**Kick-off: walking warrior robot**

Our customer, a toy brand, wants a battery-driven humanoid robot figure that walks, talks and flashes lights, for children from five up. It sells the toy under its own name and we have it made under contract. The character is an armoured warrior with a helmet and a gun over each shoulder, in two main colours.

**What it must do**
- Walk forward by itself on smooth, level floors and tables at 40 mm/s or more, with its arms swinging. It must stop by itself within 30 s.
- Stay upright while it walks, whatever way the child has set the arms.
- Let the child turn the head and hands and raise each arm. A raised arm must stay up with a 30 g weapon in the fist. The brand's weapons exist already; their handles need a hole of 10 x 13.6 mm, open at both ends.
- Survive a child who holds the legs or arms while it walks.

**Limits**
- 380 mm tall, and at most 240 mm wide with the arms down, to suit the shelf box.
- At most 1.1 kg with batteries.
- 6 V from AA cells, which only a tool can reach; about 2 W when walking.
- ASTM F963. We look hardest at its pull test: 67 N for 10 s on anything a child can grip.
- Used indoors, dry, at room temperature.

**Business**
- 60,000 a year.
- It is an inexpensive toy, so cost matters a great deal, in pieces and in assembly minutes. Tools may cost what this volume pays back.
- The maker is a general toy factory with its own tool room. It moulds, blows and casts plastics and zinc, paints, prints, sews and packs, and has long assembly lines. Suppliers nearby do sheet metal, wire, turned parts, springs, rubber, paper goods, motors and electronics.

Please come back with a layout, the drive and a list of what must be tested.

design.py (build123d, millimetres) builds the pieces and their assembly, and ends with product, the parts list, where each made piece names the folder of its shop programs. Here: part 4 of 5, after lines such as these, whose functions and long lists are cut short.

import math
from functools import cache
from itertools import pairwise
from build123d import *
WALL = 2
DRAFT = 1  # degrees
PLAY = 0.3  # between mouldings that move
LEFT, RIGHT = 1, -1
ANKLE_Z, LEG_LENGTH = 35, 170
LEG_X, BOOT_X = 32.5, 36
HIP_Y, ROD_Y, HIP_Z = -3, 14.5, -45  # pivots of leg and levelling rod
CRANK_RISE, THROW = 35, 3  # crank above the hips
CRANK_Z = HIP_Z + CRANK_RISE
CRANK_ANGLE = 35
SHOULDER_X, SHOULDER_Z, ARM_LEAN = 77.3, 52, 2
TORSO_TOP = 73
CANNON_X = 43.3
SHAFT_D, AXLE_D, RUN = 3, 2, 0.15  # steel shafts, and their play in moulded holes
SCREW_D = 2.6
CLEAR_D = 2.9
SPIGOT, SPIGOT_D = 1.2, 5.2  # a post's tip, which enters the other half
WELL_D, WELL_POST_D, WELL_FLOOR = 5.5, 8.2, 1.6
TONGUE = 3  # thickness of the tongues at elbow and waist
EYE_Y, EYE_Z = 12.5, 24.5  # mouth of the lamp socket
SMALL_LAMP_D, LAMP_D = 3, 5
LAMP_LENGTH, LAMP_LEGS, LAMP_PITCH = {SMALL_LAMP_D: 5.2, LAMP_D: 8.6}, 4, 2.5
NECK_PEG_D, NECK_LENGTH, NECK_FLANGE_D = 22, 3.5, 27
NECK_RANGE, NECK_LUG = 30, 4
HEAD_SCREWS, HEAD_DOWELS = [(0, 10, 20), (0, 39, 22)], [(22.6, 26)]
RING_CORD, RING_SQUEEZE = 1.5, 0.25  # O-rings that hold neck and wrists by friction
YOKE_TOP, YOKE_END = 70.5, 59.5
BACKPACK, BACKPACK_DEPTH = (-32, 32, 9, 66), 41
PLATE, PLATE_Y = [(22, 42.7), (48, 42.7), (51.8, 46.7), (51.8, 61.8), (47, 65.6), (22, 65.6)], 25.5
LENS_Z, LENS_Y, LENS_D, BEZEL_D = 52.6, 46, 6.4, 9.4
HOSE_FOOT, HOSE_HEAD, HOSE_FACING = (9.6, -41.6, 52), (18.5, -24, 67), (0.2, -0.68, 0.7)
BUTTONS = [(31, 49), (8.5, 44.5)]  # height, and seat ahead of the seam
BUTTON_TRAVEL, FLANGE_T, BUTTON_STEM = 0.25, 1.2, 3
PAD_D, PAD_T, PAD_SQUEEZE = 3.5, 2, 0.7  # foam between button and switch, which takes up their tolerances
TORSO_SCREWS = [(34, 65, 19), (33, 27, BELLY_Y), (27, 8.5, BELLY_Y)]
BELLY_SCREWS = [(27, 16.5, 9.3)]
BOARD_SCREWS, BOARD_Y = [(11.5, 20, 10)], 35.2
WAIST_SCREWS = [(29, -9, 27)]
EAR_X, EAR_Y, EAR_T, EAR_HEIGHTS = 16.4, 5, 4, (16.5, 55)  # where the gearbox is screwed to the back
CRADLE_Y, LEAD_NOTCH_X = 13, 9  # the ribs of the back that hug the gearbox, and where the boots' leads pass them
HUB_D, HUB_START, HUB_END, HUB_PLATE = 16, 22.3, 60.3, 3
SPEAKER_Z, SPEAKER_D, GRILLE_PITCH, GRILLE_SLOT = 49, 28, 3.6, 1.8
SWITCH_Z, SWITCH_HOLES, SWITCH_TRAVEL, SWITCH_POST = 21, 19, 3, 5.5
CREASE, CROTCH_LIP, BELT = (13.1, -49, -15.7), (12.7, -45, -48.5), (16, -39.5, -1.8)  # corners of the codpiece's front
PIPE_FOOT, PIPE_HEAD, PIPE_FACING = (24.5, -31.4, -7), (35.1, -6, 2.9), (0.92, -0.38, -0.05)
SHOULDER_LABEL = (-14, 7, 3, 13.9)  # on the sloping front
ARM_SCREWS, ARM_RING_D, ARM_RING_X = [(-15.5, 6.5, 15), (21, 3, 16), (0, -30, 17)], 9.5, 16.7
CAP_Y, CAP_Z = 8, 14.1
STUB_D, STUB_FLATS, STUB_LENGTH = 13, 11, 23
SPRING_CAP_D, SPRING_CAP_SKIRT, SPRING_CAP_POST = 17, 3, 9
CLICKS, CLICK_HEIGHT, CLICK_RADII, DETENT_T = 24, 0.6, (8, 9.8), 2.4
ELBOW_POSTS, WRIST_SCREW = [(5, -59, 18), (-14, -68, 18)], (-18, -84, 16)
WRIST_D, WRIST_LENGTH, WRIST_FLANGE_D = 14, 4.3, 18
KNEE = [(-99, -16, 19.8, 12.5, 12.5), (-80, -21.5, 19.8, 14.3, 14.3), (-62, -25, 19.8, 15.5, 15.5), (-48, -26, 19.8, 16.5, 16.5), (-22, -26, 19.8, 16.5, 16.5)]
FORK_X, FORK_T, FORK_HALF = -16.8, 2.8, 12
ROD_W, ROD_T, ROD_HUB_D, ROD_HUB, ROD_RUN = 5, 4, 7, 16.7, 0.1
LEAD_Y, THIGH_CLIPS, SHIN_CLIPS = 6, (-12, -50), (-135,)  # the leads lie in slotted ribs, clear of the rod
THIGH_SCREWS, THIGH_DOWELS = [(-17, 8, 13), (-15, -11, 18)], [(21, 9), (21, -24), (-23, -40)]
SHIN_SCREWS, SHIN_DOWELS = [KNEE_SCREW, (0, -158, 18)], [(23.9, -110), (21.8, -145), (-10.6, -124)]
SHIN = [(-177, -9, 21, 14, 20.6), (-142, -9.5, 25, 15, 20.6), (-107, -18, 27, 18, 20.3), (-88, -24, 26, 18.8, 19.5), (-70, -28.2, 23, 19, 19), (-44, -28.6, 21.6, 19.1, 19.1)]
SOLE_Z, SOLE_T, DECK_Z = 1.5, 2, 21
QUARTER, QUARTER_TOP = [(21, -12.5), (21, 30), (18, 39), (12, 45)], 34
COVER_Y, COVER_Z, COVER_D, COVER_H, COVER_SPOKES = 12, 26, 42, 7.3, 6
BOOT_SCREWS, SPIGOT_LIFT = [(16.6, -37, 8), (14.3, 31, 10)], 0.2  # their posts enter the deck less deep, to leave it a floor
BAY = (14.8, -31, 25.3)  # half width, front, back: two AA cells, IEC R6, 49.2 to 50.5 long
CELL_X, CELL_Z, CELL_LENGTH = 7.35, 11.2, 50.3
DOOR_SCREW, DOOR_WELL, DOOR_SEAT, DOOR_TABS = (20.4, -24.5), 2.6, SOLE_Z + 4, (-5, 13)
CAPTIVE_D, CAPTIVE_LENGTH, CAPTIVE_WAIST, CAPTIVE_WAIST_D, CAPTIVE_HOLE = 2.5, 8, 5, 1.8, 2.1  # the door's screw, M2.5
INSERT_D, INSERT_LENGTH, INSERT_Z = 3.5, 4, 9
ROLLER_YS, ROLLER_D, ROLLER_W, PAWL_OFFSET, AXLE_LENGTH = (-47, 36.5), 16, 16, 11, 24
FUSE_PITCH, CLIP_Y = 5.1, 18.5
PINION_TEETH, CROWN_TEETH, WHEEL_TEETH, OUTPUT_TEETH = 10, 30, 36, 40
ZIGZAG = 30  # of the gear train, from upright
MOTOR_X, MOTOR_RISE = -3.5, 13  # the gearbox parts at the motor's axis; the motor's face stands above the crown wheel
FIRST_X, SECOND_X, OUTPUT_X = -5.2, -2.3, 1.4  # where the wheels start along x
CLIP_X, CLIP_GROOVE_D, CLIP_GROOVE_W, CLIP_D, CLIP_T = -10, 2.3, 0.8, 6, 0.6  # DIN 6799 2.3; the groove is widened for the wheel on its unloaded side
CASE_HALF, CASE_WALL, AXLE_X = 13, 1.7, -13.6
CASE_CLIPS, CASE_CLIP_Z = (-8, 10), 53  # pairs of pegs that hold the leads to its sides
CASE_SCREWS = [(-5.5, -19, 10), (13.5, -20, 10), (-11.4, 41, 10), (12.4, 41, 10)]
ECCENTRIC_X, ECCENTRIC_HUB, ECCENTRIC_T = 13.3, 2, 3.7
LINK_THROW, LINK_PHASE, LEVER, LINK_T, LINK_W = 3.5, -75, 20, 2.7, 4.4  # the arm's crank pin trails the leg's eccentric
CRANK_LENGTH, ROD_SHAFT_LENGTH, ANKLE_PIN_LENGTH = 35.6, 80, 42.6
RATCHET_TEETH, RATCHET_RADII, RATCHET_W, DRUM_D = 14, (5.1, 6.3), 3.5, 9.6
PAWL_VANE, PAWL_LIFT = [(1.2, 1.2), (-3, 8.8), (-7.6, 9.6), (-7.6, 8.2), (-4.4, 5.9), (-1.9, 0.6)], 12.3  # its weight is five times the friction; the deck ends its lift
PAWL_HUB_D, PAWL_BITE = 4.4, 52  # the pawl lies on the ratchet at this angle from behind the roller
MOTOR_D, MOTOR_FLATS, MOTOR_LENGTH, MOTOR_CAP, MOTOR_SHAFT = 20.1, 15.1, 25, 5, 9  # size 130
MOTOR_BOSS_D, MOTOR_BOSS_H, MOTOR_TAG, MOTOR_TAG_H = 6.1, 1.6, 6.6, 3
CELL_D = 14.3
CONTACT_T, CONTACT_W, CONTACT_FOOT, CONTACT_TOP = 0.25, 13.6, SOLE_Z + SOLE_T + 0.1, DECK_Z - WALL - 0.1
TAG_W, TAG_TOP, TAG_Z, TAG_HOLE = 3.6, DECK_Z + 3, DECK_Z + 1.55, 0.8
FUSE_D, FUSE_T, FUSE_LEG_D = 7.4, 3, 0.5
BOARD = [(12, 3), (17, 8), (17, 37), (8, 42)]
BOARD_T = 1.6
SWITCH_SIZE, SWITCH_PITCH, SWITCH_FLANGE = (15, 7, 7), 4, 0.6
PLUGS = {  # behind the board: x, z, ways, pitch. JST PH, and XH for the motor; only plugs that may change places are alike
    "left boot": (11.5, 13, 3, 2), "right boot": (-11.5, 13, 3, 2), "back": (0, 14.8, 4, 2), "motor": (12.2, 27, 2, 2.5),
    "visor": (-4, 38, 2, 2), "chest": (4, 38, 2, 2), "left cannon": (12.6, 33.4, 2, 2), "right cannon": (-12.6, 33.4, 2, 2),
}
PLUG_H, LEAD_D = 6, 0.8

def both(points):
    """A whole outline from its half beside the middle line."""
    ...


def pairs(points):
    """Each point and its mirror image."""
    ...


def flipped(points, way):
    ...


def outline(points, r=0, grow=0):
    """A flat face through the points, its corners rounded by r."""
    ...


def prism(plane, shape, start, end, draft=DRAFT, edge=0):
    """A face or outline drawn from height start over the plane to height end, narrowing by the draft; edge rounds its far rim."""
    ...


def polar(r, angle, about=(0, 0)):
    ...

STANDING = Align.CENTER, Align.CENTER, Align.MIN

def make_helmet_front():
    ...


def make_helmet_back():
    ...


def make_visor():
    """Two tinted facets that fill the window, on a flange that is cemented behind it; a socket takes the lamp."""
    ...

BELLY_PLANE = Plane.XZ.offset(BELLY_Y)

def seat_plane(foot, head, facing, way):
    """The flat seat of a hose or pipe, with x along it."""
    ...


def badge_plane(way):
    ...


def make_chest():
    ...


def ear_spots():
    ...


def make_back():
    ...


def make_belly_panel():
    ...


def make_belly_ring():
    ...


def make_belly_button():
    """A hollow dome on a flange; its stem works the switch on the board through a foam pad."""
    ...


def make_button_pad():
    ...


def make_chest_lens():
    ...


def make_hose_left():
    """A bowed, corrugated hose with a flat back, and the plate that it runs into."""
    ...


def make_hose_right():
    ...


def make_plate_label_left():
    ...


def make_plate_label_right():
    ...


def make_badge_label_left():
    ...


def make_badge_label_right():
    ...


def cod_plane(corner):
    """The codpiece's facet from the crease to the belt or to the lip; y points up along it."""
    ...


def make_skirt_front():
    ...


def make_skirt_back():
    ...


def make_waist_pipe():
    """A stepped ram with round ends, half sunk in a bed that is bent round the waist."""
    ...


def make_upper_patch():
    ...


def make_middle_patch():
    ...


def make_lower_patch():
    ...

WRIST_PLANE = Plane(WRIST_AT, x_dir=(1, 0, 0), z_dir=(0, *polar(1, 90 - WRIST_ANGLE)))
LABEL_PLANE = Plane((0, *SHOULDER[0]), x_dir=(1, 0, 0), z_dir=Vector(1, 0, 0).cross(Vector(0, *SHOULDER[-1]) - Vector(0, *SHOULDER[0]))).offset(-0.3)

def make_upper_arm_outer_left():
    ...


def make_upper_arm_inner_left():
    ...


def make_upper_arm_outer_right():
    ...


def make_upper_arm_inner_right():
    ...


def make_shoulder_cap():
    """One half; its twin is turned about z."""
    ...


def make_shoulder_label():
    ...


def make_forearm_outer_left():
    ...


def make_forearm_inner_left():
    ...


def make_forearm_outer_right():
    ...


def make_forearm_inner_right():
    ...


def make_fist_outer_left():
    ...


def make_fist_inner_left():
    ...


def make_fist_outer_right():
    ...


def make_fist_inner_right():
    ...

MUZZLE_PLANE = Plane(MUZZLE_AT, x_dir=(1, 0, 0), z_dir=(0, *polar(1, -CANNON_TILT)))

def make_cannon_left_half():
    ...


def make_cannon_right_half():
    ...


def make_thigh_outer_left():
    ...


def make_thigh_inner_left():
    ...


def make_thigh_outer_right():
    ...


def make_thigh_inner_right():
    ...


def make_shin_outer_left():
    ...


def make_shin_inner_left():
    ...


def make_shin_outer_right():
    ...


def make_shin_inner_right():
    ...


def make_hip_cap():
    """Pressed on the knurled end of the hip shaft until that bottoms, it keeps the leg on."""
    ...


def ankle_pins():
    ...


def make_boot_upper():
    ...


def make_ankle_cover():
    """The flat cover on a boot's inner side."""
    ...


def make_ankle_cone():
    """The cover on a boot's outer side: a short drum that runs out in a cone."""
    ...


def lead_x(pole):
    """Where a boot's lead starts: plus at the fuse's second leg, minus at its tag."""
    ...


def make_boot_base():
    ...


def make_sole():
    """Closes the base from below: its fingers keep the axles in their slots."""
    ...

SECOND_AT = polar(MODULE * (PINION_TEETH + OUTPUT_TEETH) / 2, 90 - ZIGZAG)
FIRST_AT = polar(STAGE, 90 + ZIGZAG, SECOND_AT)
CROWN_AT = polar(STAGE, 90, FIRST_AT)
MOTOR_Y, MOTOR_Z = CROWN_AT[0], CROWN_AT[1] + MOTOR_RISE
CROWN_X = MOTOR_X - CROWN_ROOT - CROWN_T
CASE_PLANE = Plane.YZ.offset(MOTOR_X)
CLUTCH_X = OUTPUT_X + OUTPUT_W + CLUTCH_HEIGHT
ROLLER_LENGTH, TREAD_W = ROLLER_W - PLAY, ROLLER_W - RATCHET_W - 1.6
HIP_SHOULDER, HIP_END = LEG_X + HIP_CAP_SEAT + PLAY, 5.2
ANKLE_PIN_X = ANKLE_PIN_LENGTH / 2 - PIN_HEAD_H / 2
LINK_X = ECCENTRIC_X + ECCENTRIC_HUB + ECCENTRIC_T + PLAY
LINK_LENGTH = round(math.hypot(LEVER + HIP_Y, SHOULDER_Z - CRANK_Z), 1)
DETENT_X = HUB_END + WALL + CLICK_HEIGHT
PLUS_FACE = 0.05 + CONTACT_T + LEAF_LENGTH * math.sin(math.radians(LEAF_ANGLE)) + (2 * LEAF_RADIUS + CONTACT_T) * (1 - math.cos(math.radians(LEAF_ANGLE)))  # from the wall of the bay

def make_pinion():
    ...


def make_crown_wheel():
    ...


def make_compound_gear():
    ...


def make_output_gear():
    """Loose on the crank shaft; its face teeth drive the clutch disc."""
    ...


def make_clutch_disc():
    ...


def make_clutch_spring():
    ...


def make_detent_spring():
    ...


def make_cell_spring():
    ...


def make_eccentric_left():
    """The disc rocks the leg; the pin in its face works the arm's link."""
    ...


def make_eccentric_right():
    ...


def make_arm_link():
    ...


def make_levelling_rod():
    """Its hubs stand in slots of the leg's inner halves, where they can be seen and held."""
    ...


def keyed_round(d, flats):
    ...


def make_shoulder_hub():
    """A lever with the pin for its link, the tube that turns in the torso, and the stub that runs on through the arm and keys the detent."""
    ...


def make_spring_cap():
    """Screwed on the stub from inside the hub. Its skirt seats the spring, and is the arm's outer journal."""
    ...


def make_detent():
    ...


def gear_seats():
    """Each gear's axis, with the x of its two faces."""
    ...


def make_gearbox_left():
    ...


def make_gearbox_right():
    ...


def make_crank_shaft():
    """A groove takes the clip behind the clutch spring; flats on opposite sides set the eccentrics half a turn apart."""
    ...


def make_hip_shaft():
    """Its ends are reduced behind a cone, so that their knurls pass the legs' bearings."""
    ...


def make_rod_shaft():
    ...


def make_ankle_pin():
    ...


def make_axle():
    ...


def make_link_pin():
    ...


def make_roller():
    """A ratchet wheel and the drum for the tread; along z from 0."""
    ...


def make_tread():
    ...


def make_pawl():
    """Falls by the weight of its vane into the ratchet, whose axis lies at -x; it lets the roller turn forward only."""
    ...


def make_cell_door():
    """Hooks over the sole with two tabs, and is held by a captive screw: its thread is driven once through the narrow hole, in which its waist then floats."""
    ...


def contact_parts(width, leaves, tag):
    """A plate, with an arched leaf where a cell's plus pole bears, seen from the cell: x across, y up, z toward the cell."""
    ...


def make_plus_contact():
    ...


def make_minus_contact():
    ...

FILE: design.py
def make_bridge_contact():
    return contact_parts(CONTACT_W + 2 * CELL_X, [CELL_X], False)


def make_board():
    with BuildPart() as board:
        extrude(outline(both(BOARD)), BOARD_T)
        with Locations(*[(x, z) for x, z, _ in pairs(BOARD_SCREWS)]):
            Cylinder(CLEAR_D / 2, BOARD_T, align=STANDING, mode=Mode.SUBTRACT)
    return board.part


def make_screw(length):
    r, head = SCREW_D / 2, 2.45
    with BuildPart() as screw:
        with BuildSketch(Plane.XZ):
            Polygon((0, -length), (0.25, -length), (r, 2.1 - length), (r, 0), (head, 0), (head, 1.25), (1.65, 2.15), (0, 2.15), align=None)
        revolve(axis=Axis.Z)
        with BuildSketch(Plane.XY.offset(2.15)):
            Rectangle(2.6, 0.6)
            Rectangle(0.6, 2.6)
        extrude(amount=-1.1, mode=Mode.SUBTRACT)
    return screw.part


def make_captive_screw():
    r, waist, head = CAPTIVE_D / 2, CAPTIVE_WAIST_D / 2, 2.4
    with BuildPart() as screw:
        with BuildSketch(Plane.XZ):
            Polygon((0, -CAPTIVE_LENGTH), (r - 0.3, -CAPTIVE_LENGTH), (r, 0.3 - CAPTIVE_LENGTH), (r, -CAPTIVE_WAIST), (waist, -CAPTIVE_WAIST), (waist, 0), (head, 0), (head, 1.1), (1.5, 2), (0, 2), align=None)
        revolve(axis=Axis.Z)
        with BuildSketch(Plane.XY.offset(2)):
            Rectangle(2.6, 0.6)
            Rectangle(0.6, 2.6)
        extrude(amount=-1.1, mode=Mode.SUBTRACT)
    return screw.part


def make_insert():
    with BuildPart() as insert:
        with BuildSketch():
            Circle(INSERT_D / 2)
            Circle(CAPTIVE_D / 2, mode=Mode.SUBTRACT)
        extrude(amount=-INSERT_LENGTH)
    return insert.part


def make_clutch_clip():
    with BuildPart() as clip:
        with BuildSketch():
            Circle(CLIP_D / 2)
            Circle(CLIP_GROOVE_D / 2, mode=Mode.SUBTRACT)
            Rectangle(CLIP_D, 0.84 * CLIP_GROOVE_D, align=(Align.MIN, Align.CENTER), mode=Mode.SUBTRACT)
        extrude(amount=CLIP_T)
    return clip.part


def make_o_ring(seat):
    """As it lies in the groove of a peg of that diameter, its cord touching the groove's root."""
    with BuildPart() as ring:
        Torus((seat + PLAY) / 2 - RING_CORD / 2 + RING_SQUEEZE, RING_CORD / 2)
    return ring.part


def make_cell():
    r = CELL_D / 2
    with BuildPart() as cell:
        with BuildSketch(Plane.XZ):
            Polygon((0, 0), (r - 0.4, 0), (r, 0.5), (r, 48.6), (r - 0.4, 49.1), (2.55, 49.1), (2.55, CELL_LENGTH), (0, CELL_LENGTH), align=None)
        revolve(axis=Axis.Z)
    return cell.part


def make_lamp(d):
    with BuildPart() as lamp:
        Cylinder(d / 2 + 0.4, 1, align=STANDING)
        Cylinder(d / 2, LAMP_LENGTH[d], align=STANDING)
        fillet(lamp.edges().sort_by(Axis.Z)[-1], d / 2 - 0.1)
        with Locations((0, 0, -LAMP_LEGS)), GridLocations(LAMP_PITCH, 0, 2, 1):
            Box(0.5, 0.5, LAMP_LEGS, align=STANDING)
    return lamp.part


def make_motor():
    with BuildPart() as motor:
        extrude(keyed_round(MOTOR_D, MOTOR_FLATS), MOTOR_CAP - MOTOR_LENGTH)
        fillet(motor.faces().sort_by(Axis.Z)[-1].edges(), 0.9)
        extrude(Plane.XY.offset(MOTOR_CAP - MOTOR_LENGTH) * keyed_round(MOTOR_D - 1, MOTOR_FLATS - 1), -MOTOR_CAP)
        Cylinder(MOTOR_BOSS_D / 2, MOTOR_BOSS_H, align=STANDING)
        Cylinder(AXLE_D / 2 + 0.02, 2 * MOTOR_BOSS_H + 2, mode=Mode.SUBTRACT)
        with Locations((0, 0, -MOTOR_LENGTH - MOTOR_TAG_H / 4)):
            Cylinder(MOTOR_BOSS_D / 2, MOTOR_TAG_H / 2)
        with Locations(*[(way * MOTOR_TAG, 0, -MOTOR_LENGTH - MOTOR_TAG_H / 2) for way in (1, -1)]):
            Box(0.4, 2, MOTOR_TAG_H)
    return motor.part


def make_motor_shaft():
    with BuildPart() as shaft:
        with Locations((0, 0, -MOTOR_BOSS_H - 0.9)):
            Cylinder(AXLE_D / 2, MOTOR_SHAFT + MOTOR_BOSS_H + 0.9, align=STANDING)
        chamfer(shaft.edges().group_by(Axis.Z)[-1], 0.2)
    return shaft.part


def make_capacitor():
    """A ceramic disc, lying flat, whose legs reach the motor's tags."""
    reach = MOTOR_TAG - 0.2
    with BuildPart() as capacitor:
        with Locations((0, 6, 0.5)):
            Cylinder(2.5, 1.6)
        fillet(capacitor.edges().filter_by(GeomType.CIRCLE), 0.6)
        add([prism(Plane.XY, flipped([(1, 4.8), (1.3, 5.2), (reach, 0.7), (reach, -0.7), (reach - 0.5, -0.7), (reach - 0.5, 0.5)], way), -0.25, 0.25, 0) for way in (1, -1)])
    return capacitor.part


def make_fuse():
    """A radial polymer fuse, lying flat; its first leg lies on the y axis."""
    with BuildPart() as fuse:
        with Locations((-FUSE_PITCH / 2, 6.5, 0)):
            Cylinder(FUSE_D / 2, FUSE_T)
        fillet(fuse.edges().filter_by(GeomType.CIRCLE), 1)
        with BuildSketch(Plane.XZ.offset(1.5)):
            with Locations((0, 0), (-FUSE_PITCH, 0)):
                Circle(FUSE_LEG_D / 2)
        extrude(amount=-8)
    return fuse.part


def make_speaker():
    r = SPEAKER_D / 2
    with BuildPart() as speaker:
        with BuildSketch(Plane.XZ):
            Polygon((0, -5), (6.75, -5), (6.75, -3.1), (11.4, -3.1), (r - 2.3, -1.1), (r, -1.1), (r, 0), (r - 2, 0), (r - 2, -0.4), (r - 4.8, -0.4), (4.9, -1.8), (0, -0.6), align=None)
        revolve(axis=Axis.Z)
        with Locations((0, -8.9, -3.4)):
            Box(5, 3.6, 0.6)
    return speaker.part


def make_slide_switch():
    long, wide, deep = SWITCH_SIZE
    with BuildPart() as switch:
        with BuildSketch():
            SlotCenterToCenter(SWITCH_HOLES, wide - 1.5)
            with Locations((-SWITCH_HOLES / 2, 0), (SWITCH_HOLES / 2, 0)):
                Circle(CLEAR_D / 2, mode=Mode.SUBTRACT)
        extrude(amount=-SWITCH_FLANGE)
        with Locations((0, 0, -deep / 2)):
            Box(long - 2, wide, deep)
        with Locations(*[(x, 0, -deep - 1.5) for x in (-SWITCH_PITCH, 0, SWITCH_PITCH)]):
            Box(0.5, 1.8, 3)
        Box(3.2 + SWITCH_TRAVEL, 3.2, 4, mode=Mode.SUBTRACT)
    return switch.part


def make_switch_lever():
    with BuildPart() as lever:
        with Locations((0, 0, -1.95)):
            Box(3, 3, SWITCH_POST + WALL + 4, align=STANDING)
    return lever.part


def make_push_switch():
    with BuildPart() as switch:
        Box(6, 6, 3.5, align=STANDING)
        with Locations((0, 0, 3.5)):
            Cylinder(1.85, 2.6, mode=Mode.SUBTRACT)
        with Locations(*[(x, y, 0.15) for x, y in pairs([(3.2, -2.25), (3.2, 2.25)])]):
            Box(1.4, 0.7, 0.3)
    return switch.part


def make_push_stem(top):
    with BuildPart() as stem:
        with Locations((0, 0, 2.7)):
            Cylinder(1.75, top - 2.7, align=STANDING)
        chamfer(stem.edges().sort_by(Axis.Z)[-1], 0.15)
    return stem.part


def leg_angle(way):
    """Of the left or right leg, backward from upright, where its eccentric has put the fork."""
    y, z = polar(way * THROW, CRANK_ANGLE)
    return -math.degrees(math.atan2(y, CRANK_RISE + z))


def bearing_of(a, b):
    return math.degrees(math.atan2(b[1] - a[1], b[0] - a[0]))


def crank_pin(way):
    return polar(way * LINK_THROW, CRANK_ANGLE + LINK_PHASE, (HIP_Y, CRANK_Z))


def hub_angle(way):
    """Of the shoulder hub, where its link has put the lever."""
    hub = (0, SHOULDER_Z)
    apart = math.dist(hub, crank_pin(way))
    return bearing_of(hub, crank_pin(way)) + 180 - math.degrees(math.acos((LEVER**2 + apart**2 - LINK_LENGTH**2) / (2 * LEVER * apart)))


def lever_pin(way):
    return polar(-LEVER, hub_angle(way), (0, SHOULDER_Z))


def meshed(angle, teeth, bearing):
    """The angle of a pinion that lies at that bearing from a wheel."""
    return bearing + 180 + 180 / PINION_TEETH - (angle - bearing) * teeth / PINION_TEETH


def along_x(x, at=(0, 0), angle=0, way=1):
    """With its axis along x, or against it, and its own x turned by angle from y toward z."""
    return Plane((x, *at), x_dir=(0, *polar(1, angle)), z_dir=(way, 0, 0)).location


def along_y(x, y, z, way=-1):
    """Upright, facing forward or backward."""
    return Plane((x, y, z), x_dir=(-way, 0, 0), z_dir=(0, way, 0)).location


def cover_place(way):
    lean = math.tan(math.radians(DRAFT))
    return Plane((way * (QUARTER[0][0] - (COVER_Z - DECK_Z) * lean), COVER_Y, COVER_Z), x_dir=(0, way, 0), z_dir=(way, 0, lean)).location


def screw_places(frame, plane, spots, height):
    """Screws whose heads bear at that height over a plane, and which point back through it."""
    return [frame * Plane(plane.from_local_coords((*spot[:2], height)), x_dir=plane.x_dir, z_dir=plane.z_dir * math.copysign(1, height)).location for spot in spots]


# Where the links stand
SIDES = {LEFT: "left", RIGHT: "right"}
WAIST = ANKLE_Z + LEG_LENGTH * math.cos(math.radians(leg_angle(LEFT))) - HIP_Z
TORSO = Pos(0, 0, WAIST)
HEAD = TORSO * Pos(0, 0, TORSO_TOP)
GEARBOX = TORSO * Pos(0, HIP_Y, CRANK_Z)
MOTOR = GEARBOX * Plane((MOTOR_X, MOTOR_Y, MOTOR_Z), x_dir=(0, 1, 0), z_dir=(0, 0, -1)).location
LEG = {way: TORSO * Pos(way * LEG_X, HIP_Y, HIP_Z) * Rot(leg_angle(way), 0, 0) * Pos(0, -HIP_Y, 0) for way in SIDES}
BOOT = {way: Pos((LEG[way] * Pos(0, HIP_Y, -LEG_LENGTH)).position + Vector(way * (BOOT_X - LEG_X), -HIP_Y, -ANKLE_Z)) for way in SIDES}
HUB = {way: TORSO * along_x(0, (0, SHOULDER_Z), hub_angle(way), way) for way in SIDES}
ARM = {way: TORSO * Pos(way * SHOULDER_X, 0, SHOULDER_Z) * Rot(hub_angle(way) - way * 180 / CLICKS, 0, 0) * Rot(0, way * ARM_LEAN, 0) for way in SIDES}
WRIST = {way: ARM[way] * WRIST_PLANE.location for way in SIDES}
CANNON = {way: TORSO * Pos(way * CANNON_X, 0, YOKE_TOP) for way in SIDES}
ROLLERS = [BOOT[way] * along_x(0, (y, ROLLER_D / 2), PAWL_BITE) for way in SIDES for y in ROLLER_YS]
PAWLS = [BOOT[way] * along_x(0, (y + PAWL_OFFSET, ROLLER_D / 2)) for way in SIDES for y in ROLLER_YS]
SECOND_ANGLE = meshed(CRANK_ANGLE, OUTPUT_TEETH, 90 - ZIGZAG)
FIRST_ANGLE = meshed(SECOND_ANGLE, WHEEL_TEETH, 90 + ZIGZAG)
CROWN_ANGLE = meshed(FIRST_ANGLE, WHEEL_TEETH, 90)
PINION_ANGLE = meshed(CROWN_ANGLE, CROWN_TEETH, 90)
SWITCH = TORSO * along_y(0, BACKPACK_DEPTH - WALL - SWITCH_POST, SWITCH_Z, 1)
SPEAKER = TORSO * along_y(0, BACKPACK_DEPTH - WALL - 1, SPEAKER_Z, 1)
VISOR_LAMP = HEAD * along_y(0, 1 - EYE_Y, EYE_Z)
CHEST_LENS = TORSO * along_y(0, 1.5 - LENS_Y, LENS_Z)
CHEST_LAMP = CHEST_LENS * Pos(0, 0, -2.2)
CANNON_LAMP = {way: CANNON[way] * MUZZLE_PLANE.location * Pos(0, 0, LAMP_LENGTH[LAMP_D]) * Rot(180, 0, 90) for way in SIDES}
STEM_TOPS = [round(seat - BUTTON_STEM - PAD_T + PAD_SQUEEZE - BOARD_Y, 1) for _, seat in BUTTONS]

SUNK, DEEP_SUNK = SPIGOT + WELL_FLOOR, TONGUE + WELL_FLOOR
SCREWS = {
    "head": screw_places(HEAD, Plane.XZ, HEAD_SCREWS, -SUNK),
    "torso": screw_places(TORSO, Plane.XZ, pairs(TORSO_SCREWS), -SUNK),
    "belly": screw_places(TORSO, BELLY_PLANE, pairs(BELLY_SCREWS), -WALL),
    "board": screw_places(TORSO, Plane.XZ.offset(BOARD_Y), pairs(BOARD_SCREWS), -BOARD_T),
    "gearbox": screw_places(GEARBOX, CASE_PLANE, CASE_SCREWS, -SUNK),
}
LONG_SCREWS = {
    "skirt": screw_places(TORSO, Plane.XZ, pairs(WAIST_SCREWS), -DEEP_SUNK),
    "ears": screw_places(TORSO, Plane.XZ.offset(-EAR_Y - EAR_T), ear_spots(), EAR_T),
}
for way, side in SIDES.items():
    SCREWS[f"{side} hub"] = screw_places(HUB[way], Plane.XY.offset(HUB_END + STUB_LENGTH), [(0, 0)], -WALL)
    SCREWS[f"{side} arm"] = screw_places(ARM[way], Plane.YZ, ARM_SCREWS, -way * SUNK)
    SCREWS[f"{side} wrist"] = screw_places(ARM[way], Plane.YZ, [WRIST_SCREW], -way * SUNK)
    SCREWS[f"{side} thigh"] = screw_places(LEG[way], Plane.YZ, THIGH_SCREWS, -way * SUNK)
    SCREWS[f"{side} shin"] = screw_places(LEG[way], Plane.YZ, SHIN_SCREWS, -way * SUNK)
    SCREWS[f"{side} sole"] = screw_places(BOOT[way], Plane.XY.offset(DECK_Z), pairs(BOOT_SCREWS), -WALL - WELL_FLOOR)
    LONG_SCREWS[f"{side} elbow"] = screw_places(ARM[way], Plane.YZ, ELBOW_POSTS[:1], -way * DEEP_SUNK)


def screws(*groups):
    """The names of the screws in those groups."""
    tables = (("Screw", SCREWS), ("Long screw", LONG_SCREWS))
    return [f"{name}-{n}" for name, table in tables for n, group in enumerate((key for key in table for _ in table[key]), 1) if group in groups]


def copies(name, *numbers):
    return [f"{name}-{n}" for n in numbers]


def point(frame, *at):
    return list((frame * Pos(*at or (0, 0, 0))).position)


def heading(frame, *way):
    return list(Vector(point(frame, *way or (0, 0, 1))) - frame.position)


def made(material, finish, *names, **words):
    return {name: {"folder": name.lower().replace(" ", "_"), "material": material, "finish": finish, **words} for name in names}


def halves(*limbs):
    return [f"{limb} {half} {side}" for limb in limbs for side in SIDES.values() for half in ("outer", "inner")]


def hinge(name, on, moves, at, axis=(1, 0, 0), **words):
    return {"name": name, "type": "hinge", "on": on, "moves": moves, "at": at, "axis": list(axis), **words}


def slide(name, on, moves, at, axis, travel, **words):
    return {**hinge(name, on, moves, at, axis, range=travel, **words), "type": "slide"}


def put(names, way=None, travel=30, **words):
    """A step of the order of assembly."""
    return {"put": [names] if isinstance(names, str) else names, **({"from": list(way), "travel": travel} if way else {}), **words}


def lead(colour, stations):
    """A wire through the stations (body, frame, point), each passed toward the next; a station may name its own direction."""
    places = [Vector(point(frame, *at)) for _, frame, at, *_ in stations]
    runs = [(b - a).normalized() for a, b in zip(places, places[1:])]
    ways = [heading(station[1], *station[3]) if station[3:] else list((before + after).normalized()) for station, before, after in zip(stations, runs[:1] + runs, runs + runs[-1:])]
    return {"d": LEAD_D, "finish": f"{colour} plastic", "through": [[station[0], list(place), way] for station, place, way in zip(stations, places, ways)]}


def harness(plug, route, poles=(0, -1)):
    """The two wires from a part to those poles of its plug; route(k) gives the stations of the one at k = 1 or -1."""
    x, z, ways, pitch = PLUGS[plug]
    ends = lambda pole: [("torso", TORSO, (x + ((ways - 1) / 2 - pole % ways) * pitch, BOARD_T - BOARD_Y + h, z), (0, -1, 0)) for h in (PLUG_H, 0)]
    return [lead(colour, route(k) + ends(pole)) for k, colour, pole in zip((1, -1), ("red", "black"), poles)]


def inside(*points):
    return [("torso", TORSO, at) for at in points]


def clipped(way, layer, k):
    """Forward along a side of the gearbox, between its pegs."""
    x, z = way * (CASE_HALF + 0.6 + 0.9 * layer), CRANK_Z + CASE_CLIP_Z + k * 0.42
    return [("torso", TORSO, (x, HIP_Y + y, z), (0, -1, 0)) for y in (CASE_CLIPS[1] + 4, *CASE_CLIPS[::-1], CASE_CLIPS[0] - 4)]


def boot_route(way, k):
    boot, leg, x = f"{SIDES[way]} boot", f"{SIDES[way]} leg", k * 0.5 - way * 1.6
    heights = SHIN[0][0] - 1, SHIN[0][0] + 4, *SHIN_CLIPS, KNEE[0][0], *THIGH_CLIPS[::-1], 6
    return [
        (boot, BOOT[way], (lead_x(k), BAY[2] - (1.5 if k > 0 else 0.3), TAG_Z), (0, -1, 0)),
        (boot, BOOT[way], (lead_x(k), CLIP_Y - 1, TAG_Z), (0, -1, 0)),
        (boot, BOOT[way], ((2 * (x - way * (BOOT_X - LEG_X)) + lead_x(k)) / 3, 10, TAG_Z + 0.3)),
        *[(leg, LEG[way], (x, LEAD_Y, z), (0, 0, 1)) for z in heights],
        (leg, LEG[way], (x - way * 2, 13, 19)),
        *inside((way * 20 + k * 0.5, 18, -11), (way * 12 + k * 0.5, 20, 0)),
        *[("torso", TORSO, (way * LEAD_NOTCH_X + k * 0.5, CRADLE_Y + 5.6, z), (0, 0, 1)) for z in (7, 13)],
        *inside((way * 11 + k * 0.5, 18.8, 33), (way * 13, 17.3, 41 + k * 0.42)), *clipped(way, 0, k),
        *inside((way * 8 + k * 0.5, -23, 39), (way * 6.6 + k * 0.5, -23.5, 24), (way * 9 + k, -23.5, 15.5)),
    ]


def motor_route(k):
    top = CRANK_Z + MOTOR_Z + MOTOR_LENGTH
    return inside((MOTOR_X + 1, HIP_Y + MOTOR_Y + k * MOTOR_TAG, top + 2.6), (10, HIP_Y + MOTOR_Y + k * MOTOR_TAG - 2, top + 3.8), (13 + k, -15 + k, top + 3), (14 + k, -22.5, 52), (14 + k, -23.5, 42), (12.6 + k, -23.5, 31))


def switch_route(k):
    return [("torso", SWITCH, ((k - 1) * SWITCH_PITCH / 2, 0, -SWITCH_SIZE[2] - 2)), *inside((5 + k * 0.5, 20.5, 28), (10, 21, 39 + k * 0.5), (14.3, 18, 43 + k * 0.42)), *clipped(LEFT, 1, k), *inside((7 + k * 0.5, -24.5, 42), (2 + k * 0.5, -23.5, 30), (2 + k, -23.5, 19))]


def speaker_route(k):
    return [("torso", SPEAKER, (-k * 1.5, -8.9, -3.7), (0, 0, -1)), *inside((-7, 25, 42 + k * 0.5), (-14.3, 18, 43 + k * 0.42)), *clipped(RIGHT, 1, k), *inside((-7 + k * 0.5, -24.5, 42), (-2 + k * 0.5, -23.5, 30), (-2 + k, -23.5, 19))]


def visor_route(k):
    return [
        ("head", VISOR_LAMP, (k * LAMP_PITCH / 2, 0, -LAMP_LEGS), (0, 0, -1)),
        *[("head", HEAD, at) for at in ((k * 5, -1, 17), (k * 5.2, -1, 8), (k * 2, -1, -1), (k * 2, -5, -7.4))],
        *inside((k + 1, -16, TORSO_TOP - 8.5), (k - 4.2, -23.5, 52), (k - 4.2, -23.5, 42)),
    ]


def chest_route(k):
    return [("torso", CHEST_LAMP, (k * LAMP_PITCH / 2, 0, -LAMP_LEGS), (0, 0, -1)), *inside((3 + k, -26, 49), (4.2 + k, -23.8, 42))]


def cannon_route(way, k):
    return [
        ("torso", CANNON_LAMP[way], (k * LAMP_PITCH / 2, 0, -LAMP_LEGS + 1.5)),
        *[("torso", CANNON[way], (k * 0.6, y, z)) for y, z in ((-6, 13), (-0.5, 9), (0, -4))],
        *inside(*[(way * x, y + k * 0.6, z) for x, y, z in ((40, -6.5, 61.5), (35, -10.5, 59.5), (30, -10.5, 64), (25, -10.5, 65.3), (17, -11.5, 64.5), (11.5, -18, 63.5))], (way * 11 + k, -23.5, 52), (way * 11 + k, -23.5, 42)),
    ]


if __name__ == "__main__":
    screw, long_screw, axle, link_pin = make_screw(8), make_screw(10), make_axle(), make_link_pin()
    boot_upper, boot_base, cap, compound_gear = make_boot_upper(), make_boot_base(), make_shoulder_cap(), make_compound_gear()
    cannon_left, cannon_right = make_cannon_left_half(), make_cannon_right_half()
    roller_start, bay_ends = -ROLLER_LENGTH / 2, {LEFT: BAY[1:], RIGHT: BAY[:0:-1]}  # the walls at the minus and plus pole of each cell
    assembly = Compound(children=[
        TORSO * make_back(),  # Back-1
        TORSO * make_chest(),  # Chest-1
        TORSO * make_belly_panel(),  # Belly panel-1
        *[TORSO * along_y(0, -seat, z) * make_belly_ring() for z, seat in BUTTONS],  # Belly ring
        *[TORSO * along_y(0, -seat, z) * make_belly_button() for z, seat in BUTTONS],  # Belly button
        *[TORSO * along_y(0, BUTTON_STEM + PAD_T - seat, z) * make_button_pad() for z, seat in BUTTONS],  # Button pad
        CHEST_LENS * make_chest_lens(),  # Chest lens-1
        TORSO * seat_plane(HOSE_FOOT, HOSE_HEAD, HOSE_FACING, LEFT).location * make_hose_left(),  # Hose left-1
        TORSO * seat_plane(HOSE_FOOT, HOSE_HEAD, HOSE_FACING, RIGHT).location * make_hose_right(),  # Hose right-1
        TORSO * along_y(0, 0.2 - PLATE_Y, 0) * make_plate_label_left(),  # Plate label left-1
        TORSO * along_y(0, 0.2 - PLATE_Y, 0) * make_plate_label_right(),  # Plate label right-1
        TORSO * badge_plane(LEFT).offset(-0.4).location * make_badge_label_left(),  # Badge label left-1
        TORSO * badge_plane(RIGHT).offset(-0.4).location * make_badge_label_right(),  # Badge label right-1
        TORSO * make_skirt_front(),  # Skirt front-1
        TORSO * make_skirt_back(),  # Skirt back-1
        *[TORSO * seat_plane(PIPE_FOOT, PIPE_HEAD, PIPE_FACING, way).location * make_waist_pipe() for way in SIDES],  # Waist pipe
        TORSO * cod_plane(BELT).offset(-0.4).location * make_upper_patch(),  # Upper patch-1
        TORSO * cod_plane(CROTCH_LIP).offset(-0.4).location * make_middle_patch(),  # Middle patch-1
        TORSO * cod_plane(CROTCH_LIP).offset(-0.4).location * make_lower_patch(),  # Lower patch-1
        *[CANNON[way] * cannon_left for way in SIDES],  # Cannon left half
        *[CANNON[way] * cannon_right for way in SIDES],  # Cannon right half

        HEAD * make_helmet_front(),  # Helmet front-1
        HEAD * make_helmet_back(),  # Helmet back-1
        HEAD * make_visor(),  # Visor-1
        HEAD * Pos(0, 0, -NECK_LENGTH / 2) * make_o_ring(NECK_PEG_D),  # Neck ring-1

        ARM[LEFT] * make_upper_arm_outer_left(),  # Upper arm outer left-1
        ARM[LEFT] * make_upper_arm_inner_left(),  # Upper arm inner left-1
        ARM[RIGHT] * make_upper_arm_outer_right(),  # Upper arm outer right-1
        ARM[RIGHT] * make_upper_arm_inner_right(),  # Upper arm inner right-1
        *[ARM[way] * Pos(0, CAP_Y, CAP_Z) * Rot(0, 0, turn + 90 - 90 * way) * cap for way in SIDES for turn in (0, 180)],  # Shoulder cap
        *[ARM[way] * LABEL_PLANE.location * Pos(-sum(SHOULDER_LABEL[:2]) * (way == RIGHT), 0, 0) * make_shoulder_label() for way in SIDES],  # Shoulder label
        ARM[LEFT] * make_forearm_outer_left(),  # Forearm outer left-1
        ARM[LEFT] * make_forearm_inner_left(),  # Forearm inner left-1
        ARM[RIGHT] * make_forearm_outer_right(),  # Forearm outer right-1
        ARM[RIGHT] * make_forearm_inner_right(),  # Forearm inner right-1
        WRIST[LEFT] * make_fist_outer_left(),  # Fist outer left-1
        WRIST[LEFT] * make_fist_inner_left(),  # Fist inner left-1
        WRIST[RIGHT] * make_fist_outer_right(),  # Fist outer right-1
        WRIST[RIGHT] * make_fist_inner_right(),  # Fist inner right-1
        *[WRIST[way] * Pos(0, 0, WRIST_LENGTH / 2) * make_o_ring(WRIST_D) for way in SIDES],  # Wrist ring
        *[HUB[way] * Pos(0, 0, HUB_START) * make_shoulder_hub() for way in SIDES],  # Shoulder hub
        *[HUB[way] * Pos(0, 0, DETENT_X) * make_detent() for way in SIDES],  # Detent
        *[HUB[way] * Pos(0, 0, DETENT_X + DETENT_T) * make_detent_spring() for way in SIDES],  # Detent spring
        *[HUB[way] * Pos(0, 0, HUB_END + STUB_LENGTH) * make_spring_cap() for way in SIDES],  # Spring cap
        *[TORSO * along_x(way * (LINK_X + LINK_T), crank_pin(way), bearing_of(crank_pin(way), lever_pin(way)), -way) * make_arm_link() for way in SIDES],  # Arm link
        *[TORSO * along_x(way * (LINK_X + LINK_T + RUN), crank_pin(way), 0, way) * link_pin for way in SIDES],  # Link pin

        LEG[LEFT] * make_thigh_outer_left(),  # Thigh outer left-1
        LEG[LEFT] * make_thigh_inner_left(),  # Thigh inner left-1
        LEG[RIGHT] * make_thigh_outer_right(),  # Thigh outer right-1
        LEG[RIGHT] * make_thigh_inner_right(),  # Thigh inner right-1
        LEG[LEFT] * make_shin_outer_left(),  # Shin outer left-1
        LEG[LEFT] * make_shin_inner_left(),  # Shin inner left-1
        LEG[RIGHT] * make_shin_outer_right(),  # Shin outer right-1
        LEG[RIGHT] * make_shin_inner_right(),  # Shin inner right-1

        *[TORSO * along_x(way * HIP_SHOULDER, (HIP_Y, HIP_Z), 0, way) * make_hip_cap() for way in SIDES],  # Hip cap
        *[TORSO * along_x(way * (LEG_X + ROD_T / 2), (ROD_Y, HIP_Z), leg_angle(way) - 90, -way) * make_levelling_rod() for way in SIDES],  # Levelling rod

        *[BOOT[way] * boot_upper for way in SIDES],  # Boot upper
        *[BOOT[way] * boot_base for way in SIDES],  # Boot base
        *[BOOT[way] * make_sole() for way in SIDES],  # Sole
        *[BOOT[way] * make_cell_door() for way in SIDES],  # Cell door
        *[BOOT[way] * Pos(*DOOR_SCREW, SOLE_Z + DOOR_WELL) * Rot(180, 0, 0) * make_captive_screw() for way in SIDES],  # Door screw
        *[BOOT[way] * Pos(*DOOR_SCREW, INSERT_Z) * Rot(180, 0, 0) * make_insert() for way in SIDES],  # Insert
        *[BOOT[way] * cover_place(-way) * make_ankle_cover() for way in SIDES],  # Ankle cover
        *[BOOT[way] * cover_place(way) * make_ankle_cone() for way in SIDES],  # Ankle cone
        *[BOOT[way] * along_x(-way * ANKLE_PIN_X, at, 0, -way) * make_ankle_pin() for way in SIDES for at in ankle_pins()],  # Ankle pin
        *[place * Pos(0, 0, roller_start) * make_roller() for place in ROLLERS],  # Roller
        *[place * Pos(0, 0, roller_start + RATCHET_W) * make_tread() for place in ROLLERS],  # Tread
        *[place * Pos(0, 0, roller_start) * make_pawl() for place in PAWLS],  # Pawl
        *[place * Pos(0, 0, -AXLE_LENGTH / 2) * axle for place in ROLLERS + PAWLS],  # Roller axle
        *[BOOT[way] * along_y(CELL_X, BAY[2] - 0.05, 0) * make_plus_contact() for way in SIDES],  # Plus contact
        *[BOOT[way] * along_y(-CELL_X, BAY[2] - 0.05, 0) * make_minus_contact() for way in SIDES],  # Minus contact
        *[BOOT[way] * along_y(k * CELL_X, bay_ends[k][0] + k * (0.05 + CONTACT_T), CELL_Z, k) * make_cell_spring() for way in SIDES for k in SIDES],  # Cell spring
        *[BOOT[way] * Pos(CELL_X, BAY[2], TAG_Z) * make_fuse() for way in SIDES],  # Fuse
        *[BOOT[way] * along_y(0, BAY[1] + 0.05, 0, 1) * make_bridge_contact() for way in SIDES],  # Bridge contact
        *[BOOT[way] * along_y(k * CELL_X, bay_ends[k][1] - k * (PLUS_FACE + CELL_LENGTH), CELL_Z, k) * make_cell() for way in SIDES for k in SIDES],  # Cell

        GEARBOX * make_gearbox_left(),  # Gearbox left-1
        GEARBOX * make_gearbox_right(),  # Gearbox right-1
        MOTOR * make_motor(),  # Motor-1
        MOTOR * make_motor_shaft(),  # Motor shaft-1
        MOTOR * Pos(0, 0, WALL + 0.2) * Rot(0, 0, PINION_ANGLE) * make_pinion(),  # Pinion-1
        MOTOR * Pos(0, 0, 0.4 - MOTOR_LENGTH - MOTOR_TAG_H) * Rot(180, 0, 0) * make_capacitor(),  # Capacitor-1
        GEARBOX * along_x(CROWN_X, CROWN_AT, CROWN_ANGLE) * make_crown_wheel(),  # Crown wheel-1
        GEARBOX * along_x(FIRST_X, FIRST_AT, FIRST_ANGLE) * compound_gear,  # Compound gear-1
        GEARBOX * along_x(SECOND_X, SECOND_AT, SECOND_ANGLE) * compound_gear,  # Compound gear-2
        *[GEARBOX * along_x(AXLE_X, at) * axle for at, *_ in gear_seats()],  # Gear axle
        GEARBOX * along_x(OUTPUT_X, angle=CRANK_ANGLE) * make_output_gear(),  # Output gear-1
        GEARBOX * along_x(CLUTCH_X, angle=CRANK_ANGLE) * make_clutch_disc(),  # Clutch disc-1
        GEARBOX * along_x(CLIP_X) * make_clutch_spring(),  # Clutch spring-1
        GEARBOX * along_x(CLIP_X - CLIP_T) * make_clutch_clip(),  # Clutch clip-1
        GEARBOX * along_x(0, angle=CRANK_ANGLE) * make_crank_shaft(),  # Crank shaft-1
        GEARBOX * along_x(ECCENTRIC_X, angle=CRANK_ANGLE) * make_eccentric_left(),  # Eccentric left-1
        GEARBOX * along_x(-ECCENTRIC_X, angle=CRANK_ANGLE + 180) * make_eccentric_right(),  # Eccentric right-1
        TORSO * along_x(0, (HIP_Y, HIP_Z)) * make_hip_shaft(),  # Hip shaft-1
        TORSO * along_x(-ROD_SHAFT_LENGTH / 2, (ROD_Y, HIP_Z)) * make_rod_shaft(),  # Rod shaft-1

        TORSO * along_y(0, BOARD_T - BOARD_Y, 0) * make_board(),  # Board-1
        *[TORSO * along_y(0, -BOARD_Y, z) * make_push_switch() for z, _ in BUTTONS[:1]],  # Walk switch
        *[TORSO * along_y(0, -BOARD_Y, z) * make_push_switch() for z, _ in BUTTONS[1:]],  # Talk switch
        TORSO * along_y(0, -BOARD_Y, BUTTONS[0][0]) * make_push_stem(STEM_TOPS[0]),  # Walk stem-1
        TORSO * along_y(0, -BOARD_Y, BUTTONS[1][0]) * make_push_stem(STEM_TOPS[1]),  # Talk stem-1
        SWITCH * make_slide_switch(),  # Slide switch-1
        SWITCH * Pos(SWITCH_TRAVEL / 2, 0, 0) * make_switch_lever(),  # Switch lever-1
        SPEAKER * make_speaker(),  # Speaker-1
        *[place * make_lamp(SMALL_LAMP_D) for place in (VISOR_LAMP, CHEST_LAMP)],  # Small lamp
        *[CANNON_LAMP[way] * make_lamp(LAMP_D) for way in SIDES],  # Cannon lamp
        *[place * screw for group in SCREWS.values() for place in group],  # Screw
        *[place * long_screw for group in LONG_SCREWS.values() for place in group],  # Long screw
        *[place * make_screw(6) for place in screw_places(SWITCH, Plane.XY, pairs([(SWITCH_HOLES / 2, 0)]), -SWITCH_FLANGE)],  # Short screw
    ])

    CREAM, BLACK, WHITE = "#e3dcc0 plastic", "#101114 plastic", "#eeeeec plastic"
    MOTOR_NAME, SLIDE_NAME = "small brushed DC motor 130, 6 V, 12500 rpm, knurled shaft", "slide switch SPDT 15 x 7, 1 A"
    pieces = {
        **made("ABS", CREAM, "Helmet front", "Helmet back", "Chest", "Back", "Skirt front", "Skirt back", "Hip cap", "Boot upper", "Ankle cover", "Ankle cone", *halves("Upper arm", "Fist", "Thigh")),
        **made("ABS", BLACK, "Belly panel", "Belly button", "Hose left", "Hose right", "Waist pipe", "Cannon left half", "Cannon right half", "Shoulder cap", *halves("Forearm", "Shin")),
        **made("ABS", BLACK, "Boot base", "Sole", "Cell door", "Gearbox left", "Gearbox right", "Levelling rod"),
        **made("ABS", WHITE, "Belly ring"),
        **made("PC", "#9a6a60 plastic", "Visor"),
        **made("PC", "#9c0f28 plastic", "Chest lens"),
        **made("PET", BLACK, "Plate label left", "Plate label right", "Badge label left", "Badge label right", "Shoulder label", "Upper patch", "Middle patch", "Lower patch"),
        **made("acetal (POM)", WHITE, "Pinion", "Compound gear", "Clutch disc", "Spring cap", "Eccentric left", "Eccentric right", "Arm link", "Shoulder hub", "Detent", "Roller", "Pawl"),
        **made("PA6", WHITE, "Crown wheel", "Output gear"),
        **made("rubber NR", "black rubber", "Tread"),
        **made("cold-heading steel C10C", "nickel steel", "Roller axle", "Gear axle", "Link pin"),
        **made("bolt steel 23MnB4", "nickel steel", "Crank shaft", "Hip shaft", "Rod shaft", "Ankle pin"),
        **made("spring steel", "nickel", "Cell spring"),
        **made("foam", "black foam", "Button pad"),
        **made("spring steel", "spring steel", "Clutch spring", "Detent spring"),
        **made("phosphor bronze", "nickel", "Plus contact", "Minus contact", "Bridge contact"),
        **made("FR4", "green", "Board"),
        "Screw": {"bought": "TAPPING 2.6x8"},
        "Long screw": {"bought": "TAPPING 2.6x10"},
        "Short screw": {"bought": "TAPPING 2.6x6"},
        "Door screw": {"bought": "captive screw M2.5 x 8, waisted, cross recess", "material": "cold-heading steel C10C", "finish": "nickel steel",
                       "threads": [{"male": True, "d": CAPTIVE_D, "pitch": 0.45, "from": [0, 0, -CAPTIVE_WAIST], "to": [0, 0, -CAPTIVE_LENGTH]}]},
        "Insert": {"bought": "INSERT M2.5x4"},
        "Clutch clip": {"bought": "DIN6799 2.3", "flexible": True},
        "Neck ring": {"bought": "O-ring 19.5 x 1.5", "material": "rubber NBR", "finish": "black rubber"},
        "Wrist ring": {"bought": "O-ring 11.5 x 1.5", "material": "rubber NBR", "finish": "black rubber"},
        "Cell": {"bought": "CELL AA", "grams": 23},
        "Fuse": {"bought": "resettable fuse, radial PTC, 0.9 A hold, 30 V", "finish": "#d8b020 plastic", "grams": 0.3},
        "Small lamp": {"bought": "LED 3", "finish": "#9c0f28 plastic"},
        "Cannon lamp": {"bought": "LED 5", "finish": "#9c0f28 plastic"},
        "Motor": {"bought": MOTOR_NAME, "finish": "zinc steel", "grams": 16.6},
        "Motor shaft": {"bought": MOTOR_NAME, "finish": "steel", "grams": 0.3},
        "Capacitor": {"bought": "ceramic disc capacitor 100 nF 50 V", "finish": "#c8782a plastic", "grams": 0.2},
        "Speaker": {"bought": "toy loudspeaker 28 mm, mylar cone, 8 ohm, 0.5 W", "finish": "zinc steel", "grams": 5.4},
        "Slide switch": {"bought": SLIDE_NAME, "finish": "zinc steel", "grams": 1.6},
        "Switch lever": {"bought": SLIDE_NAME, "finish": BLACK, "grams": 0.2},
        **{f"{name} {part}": {"bought": f"tact switch 6 x 6 x {top:g}, 12 V 50 mA", "finish": BLACK, "grams": grams} for name, top in zip(("Walk", "Talk"), STEM_TOPS) for part, grams in (("switch", 0.2), ("stem", 0.05))},
    }

    bodies = {
        "torso": ["Back-1"],
        "head": ["Helmet front-1", "Helmet back-1", "Visor-1", "Small lamp-1", "Neck ring-1", *screws("head")],
        "rotor": ["Motor shaft-1", "Pinion-1"],
        "crown wheel": ["Crown wheel-1"],
        "first gear": ["Compound gear-1"],
        "second gear": ["Compound gear-2"],
        "crank": ["Crank shaft-1", "Output gear-1", "Clutch disc-1", "Clutch spring-1", "Clutch clip-1", "Eccentric left-1", "Eccentric right-1", *copies("Link pin", 1, 2)],
        "switch lever": ["Switch lever-1"],
        "walk button": ["Belly button-1", "Button pad-1", "Walk stem-1"],
        "talk button": ["Belly button-2", "Button pad-2", "Talk stem-1"],
    }
    # ABS is solvent-cemented, the skirt only at the dowels of its crotch; labels and pads are self-adhesive, and lamps, lenses and speaker take a drop of adhesive
    joins = [
        *[[a, b, "glue"] for a, b in (
            ("Skirt front-1", "Skirt back-1"), ("Visor-1", "Helmet front-1"), ("Chest lens-1", "Chest-1"), ("Speaker-1", "Back-1"), ("Belly ring-1", "Belly panel-1"), ("Belly ring-2", "Belly panel-1"),
            ("Button pad-1", "Belly button-1"), ("Button pad-2", "Belly button-2"), ("Small lamp-1", "Visor-1"), ("Small lamp-2", "Chest lens-1"),
            ("Upper patch-1", "Skirt front-1"), ("Middle patch-1", "Skirt front-1"), ("Lower patch-1", "Skirt front-1"))],
        *[[a, b, "press"] for a, b in (
            ("Pinion-1", "Motor shaft-1"), ("Hip shaft-1", "Gearbox left-1"), ("Rod shaft-1", "Gearbox left-1"),
            ("Clutch disc-1", "Crank shaft-1"))],
        *[[a, b, "solder"] for a, b in (("Capacitor-1", "Motor-1"), ("Walk switch-1", "Board-1"), ("Talk switch-1", "Board-1"))],
    ]
    joints = [
        hinge("crank", "torso", "crank", point(GEARBOX)),
        *[hinge(name, "torso", name, point(GEARBOX, 0, *at)) for name, (at, *_) in zip(("crown wheel", "first gear", "second gear"), gear_seats())],
        hinge("rotor", "torso", "rotor", point(MOTOR), heading(MOTOR)),
        hinge("neck", "torso", "head", point(HEAD), (0, 0, 1), range=[-NECK_RANGE, NECK_RANGE], holds_by=["Neck ring-1", "Chest-1"]),
        slide("power", "torso", "switch lever", point(SWITCH), (1, 0, 0), [0, SWITCH_TRAVEL], holds_by=["Switch lever-1", "Slide switch-1"]),
        *[slide(name, "torso", f"{name} button", point(TORSO, 0, -seat, z), (0, 1, 0), [0, BUTTON_TRAVEL]) for name, (z, seat) in zip(("walk", "talk"), BUTTONS)],
    ]
    stops = [{"joint": "neck", "at": way * NECK_RANGE, "between": ["Helmet back-1", "Back-1"]} for way in SIDES]
    loops, followers, springs, wheels, limbs = [], [], [], [], []
    UP, DOWN, AHEAD, BEHIND, TO_LEFT, TO_RIGHT = (0, 0, 1), (0, 0, -1), (0, -1, 0), (0, 1, 0), (1, 0, 0), (-1, 0, 0)
    advance = round(4 * LEG_LENGTH * THROW / CRANK_RISE)  # in one turn of the crank
    stride, swing = math.degrees(math.asin(THROW / CRANK_RISE)), math.degrees(math.asin(LINK_THROW / LEVER)) + 1
    for n, (way, side) in enumerate(SIDES.items(), 1):
        two = 2 * n - 1, 2 * n
        upper, fore, fist, thigh, shin = ([f"{limb} {half} {side}-1" for half in ("outer", "inner")] for limb in ("Upper arm", "Forearm", "Fist", "Thigh", "Shin"))
        caps, pins, coils, cells = (copies(name, *two) for name in ("Shoulder cap", "Ankle pin", "Cell spring", "Cell"))
        covers = [f"Ankle cone-{n}", f"Ankle cover-{n}"]
        plus, minus, bridge = (f"{kind} contact-{n}" for kind in ("Plus", "Minus", "Bridge"))
        bodies |= {
            f"{side} leg": [*thigh, *shin, *screws(f"{side} thigh", f"{side} shin")],
            f"{side} rod": [f"Levelling rod-{n}"],
            f"{side} boot": [f"Boot base-{n}", f"Boot upper-{n}", f"Sole-{n}", f"Cell door-{n}", f"Door screw-{n}", f"Insert-{n}", f"Fuse-{n}", plus, minus, bridge, *coils, *covers, *pins, *cells, *screws(f"{side} sole")],
            f"{side} link": [f"Arm link-{n}"],
            f"{side} hub": [f"Shoulder hub-{n}", f"Spring cap-{n}", f"Detent spring-{n}", *screws(f"{side} hub")],
            f"{side} detent": [f"Detent-{n}"],
            f"{side} arm": [*upper, *fore, *caps, f"Shoulder label-{n}", *screws(f"{side} arm", f"{side} elbow", f"{side} wrist")],
            f"{side} fist": [*fist, f"Wrist ring-{n}"],
        }
        joins += [[a, b, "glue"] for a, b in (
            fist, caps, (f"Cannon left half-{n}", f"Cannon right half-{n}"), (f"Hose {side}-1", "Chest-1"), (f"Waist pipe-{n}", "Skirt front-1"), *[(cover, f"Boot upper-{n}") for cover in covers],
            (f"Plate label {side}-1", "Chest-1"), (f"Badge label {side}-1", "Chest-1"), (f"Shoulder label-{n}", upper[0]))]
        joins += [[a, b, "press"] for a, b in (
            (f"Eccentric {side}-1", "Crank shaft-1"), (f"Link pin-{n}", f"Eccentric {side}-1"), (f"Insert-{n}", f"Boot base-{n}"), (f"Hip cap-{n}", "Hip shaft-1"), *[(pin, f"Boot upper-{n}") for pin in pins])]
        joins += [[a, b, "solder"] for a, b in ((coils[0], bridge), (coils[1], minus), (f"Fuse-{n}", plus))]
        hip = [-stride - leg_angle(way), stride - leg_angle(way)]
        joints += [
            hinge(f"{side} hip", "torso", f"{side} leg", point(LEG[way], 0, HIP_Y, 0), range=hip),
            hinge(f"{side} rod", "torso", f"{side} rod", point(TORSO, way * LEG_X, ROD_Y, HIP_Z), range=hip),
            hinge(f"{side} ankle", f"{side} leg", f"{side} boot", point(LEG[way], 0, HIP_Y, -LEG_LENGTH), range=[-hip[1], -hip[0]]),
            hinge(f"{side} link", "crank", f"{side} link", point(TORSO, way * LINK_X, *crank_pin(way))),
            hinge(f"{side} swing", "torso", f"{side} hub", point(HUB[way], 0, 0, YOKE_END), range=[-swing - hub_angle(way), swing - hub_angle(way)]),
            hinge(f"{side} shoulder", f"{side} hub", f"{side} arm", point(HUB[way], 0, 0, HUB_END), holds_by=[f"Detent-{n}", upper[1]]),
            slide(f"{side} detent", f"{side} hub", f"{side} detent", point(HUB[way], 0, 0, DETENT_X), heading(HUB[way]), [0, CLICK_HEIGHT + 0.1]),
            hinge(f"{side} wrist", f"{side} arm", f"{side} fist", point(WRIST[way]), heading(WRIST[way]), after={f"{side} shoulder": -45}, holds_by=[f"Wrist ring-{n}", fore[0]]),
        ]
        loops += [
            {"between": [f"{side} leg", "crank"], "type": "slot", "at": point(GEARBOX, way * (LEG_X + FORK_X + FORK_T / 2), *polar(way * THROW, CRANK_ANGLE)), "axis": TO_LEFT, "along": heading(LEG[way])},
            {"between": [f"{side} rod", f"{side} boot"], "at": point(BOOT[way], way * (LEG_X - BOOT_X), ROD_Y, ANKLE_Z), "axis": TO_LEFT},
            {"between": [f"{side} link", f"{side} hub"], "at": point(TORSO, way * LINK_X, *lever_pin(way)), "axis": TO_LEFT},
        ]
        followers.append({"joint": f"{side} detent", "between": [f"Detent-{n}", upper[1]], "toward": -1})
        springs.append({"copy": f"Detent spring-{n}", "from": [f"{side} detent", point(HUB[way], 0, 0, DETENT_X + DETENT_T)], "to": [f"{side} hub", point(HUB[way], 0, 0, HUB_END + STUB_LENGTH - SPRING_CAP_SKIRT)]})
        for k, end in zip(two, ("toe", "heel")):
            roller, pawl = f"{side} {end} roller", f"{side} {end} pawl"
            bodies |= {roller: [f"Roller-{k}", f"Tread-{k}", f"Roller axle-{k}"], pawl: [f"Pawl-{k}", f"Roller axle-{k + 4}"]}
            joins += [[f"Roller axle-{k}", f"Roller-{k}", "press"], [f"Tread-{k}", f"Roller-{k}", "press"], [f"Roller axle-{k + 4}", f"Pawl-{k}", "press"]]
            joints += [hinge(roller, f"{side} boot", roller, point(ROLLERS[k - 1])), hinge(pawl, f"{side} boot", pawl, point(PAWLS[k - 1]), range=[-PAWL_LIFT, 1])]
            stops.append({"joint": pawl, "at": -PAWL_LIFT, "between": [f"Pawl-{k}", f"Boot base-{n}"]})
            followers.append({"joint": pawl, "between": [f"Pawl-{k}", f"Roller-{k}"], "toward": 1})
            wheels.append([roller, f"Tread-{k}"])
            limbs += [
                {"group": pawl, "steps": [put(f"Pawl-{k}"), put(f"Roller axle-{k + 4}", TO_RIGHT)]},
                {"group": roller, "steps": [put(f"Roller-{k}"), put(f"Tread-{k}", TO_LEFT, 15), put(f"Roller axle-{k}", TO_RIGHT), put(f"@{pawl}", TO_RIGHT)]},
            ]
        out, inward, hub_out, hub_in = heading(ARM[way], way, 0, 0), heading(ARM[way], -way, 0, 0), (way, 0, 0), (-way, 0, 0)
        limbs += [
            {"group": f"{side} bridge", "steps": [put(bridge), put(coils[0], BEHIND, 10)]},
            {"group": f"{side} minus", "steps": [put(minus), put(coils[1], AHEAD, 10)]},
            {"group": f"{side} base", "steps": [
                put(f"Boot base-{n}"), put(f"Insert-{n}", DOWN), put([f"@{side} toe roller", f"@{side} heel roller"], DOWN),
                put([plus, f"@{side} minus", f"@{side} bridge"], DOWN), put(f"Sole-{n}", DOWN), put(f"Fuse-{n}", BEHIND, 10)]},
            # Rod and leads are laid into the open inner halves. The boot's upper is pinned while it is open below; the leads are then soldered to the base, which closes it
            {"group": f"{side} leg", "steps": [
                put(shin[1]), put(thigh[1], hub_out, 45), put(f"Levelling rod-{n}", hub_out), put(thigh[0], hub_out, 45), put(shin[0], hub_out, 45), put(screws(f"{side} thigh", f"{side} shin"), hub_in, 40),
                put(f"Boot upper-{n}", heading(LEG[way], 0, 0, -1), 60), put(pins, hub_in, 55), put(f"@{side} base", DOWN, 40), put(screws(f"{side} sole"), DOWN),
                put(covers[0], out, 15), put(covers[1], inward, 15)]},
            {"group": f"{side} cap", "steps": [put(caps[0]), put(caps[1], inward, 15)]},
            {"group": f"{side} fist", "steps": [put(fist[0]), put(fist[1], inward), put(f"Wrist ring-{n}", heading(WRIST[way]), 15)]},
            {"group": f"{side} arm", "steps": [
                put(upper[1]), put(f"Shoulder hub-{n}", hub_in), put(f"Detent-{n}", hub_out), put(f"Detent spring-{n}", hub_out), put(f"Spring cap-{n}", hub_out), put(screws(f"{side} hub"), hub_in, 75),
                put(f"@{side} cap", out), put(upper[0], out, 45), put(screws(f"{side} arm"), inward, 70),
                put(fore[0], out, 45), put(f"@{side} fist", inward, 50), put(fore[1], inward, 45), put(screws(f"{side} elbow", f"{side} wrist"), inward, 40), put(f"Shoulder label-{n}", AHEAD, 10)]},
            {"group": f"{side} cannon", "steps": [put(f"Cannon left half-{n}"), put(f"Cannon lamp-{n}", TO_RIGHT, 15), put(f"Cannon right half-{n}", TO_RIGHT, 20)]},
        ]

    order = [
        *limbs,
        {"group": "head", "steps": [
            put("Helmet front-1"), put("Visor-1", BEHIND), put("Small lamp-1", BEHIND), put("Helmet back-1", BEHIND, 40), put(screws("head"), BEHIND, 40), put("Neck ring-1", DOWN, 15)]},
        {"group": "motor", "steps": [put(["Motor-1", "Motor shaft-1"]), put("Pinion-1", DOWN, 15), put("Capacitor-1", UP, 10)]},
        {"group": "crank", "steps": [put("Crank shaft-1"), put("Clutch disc-1", TO_RIGHT, 40), put("Output gear-1", TO_RIGHT), put("Clutch spring-1", TO_RIGHT), put("Clutch clip-1", AHEAD, 10)]},
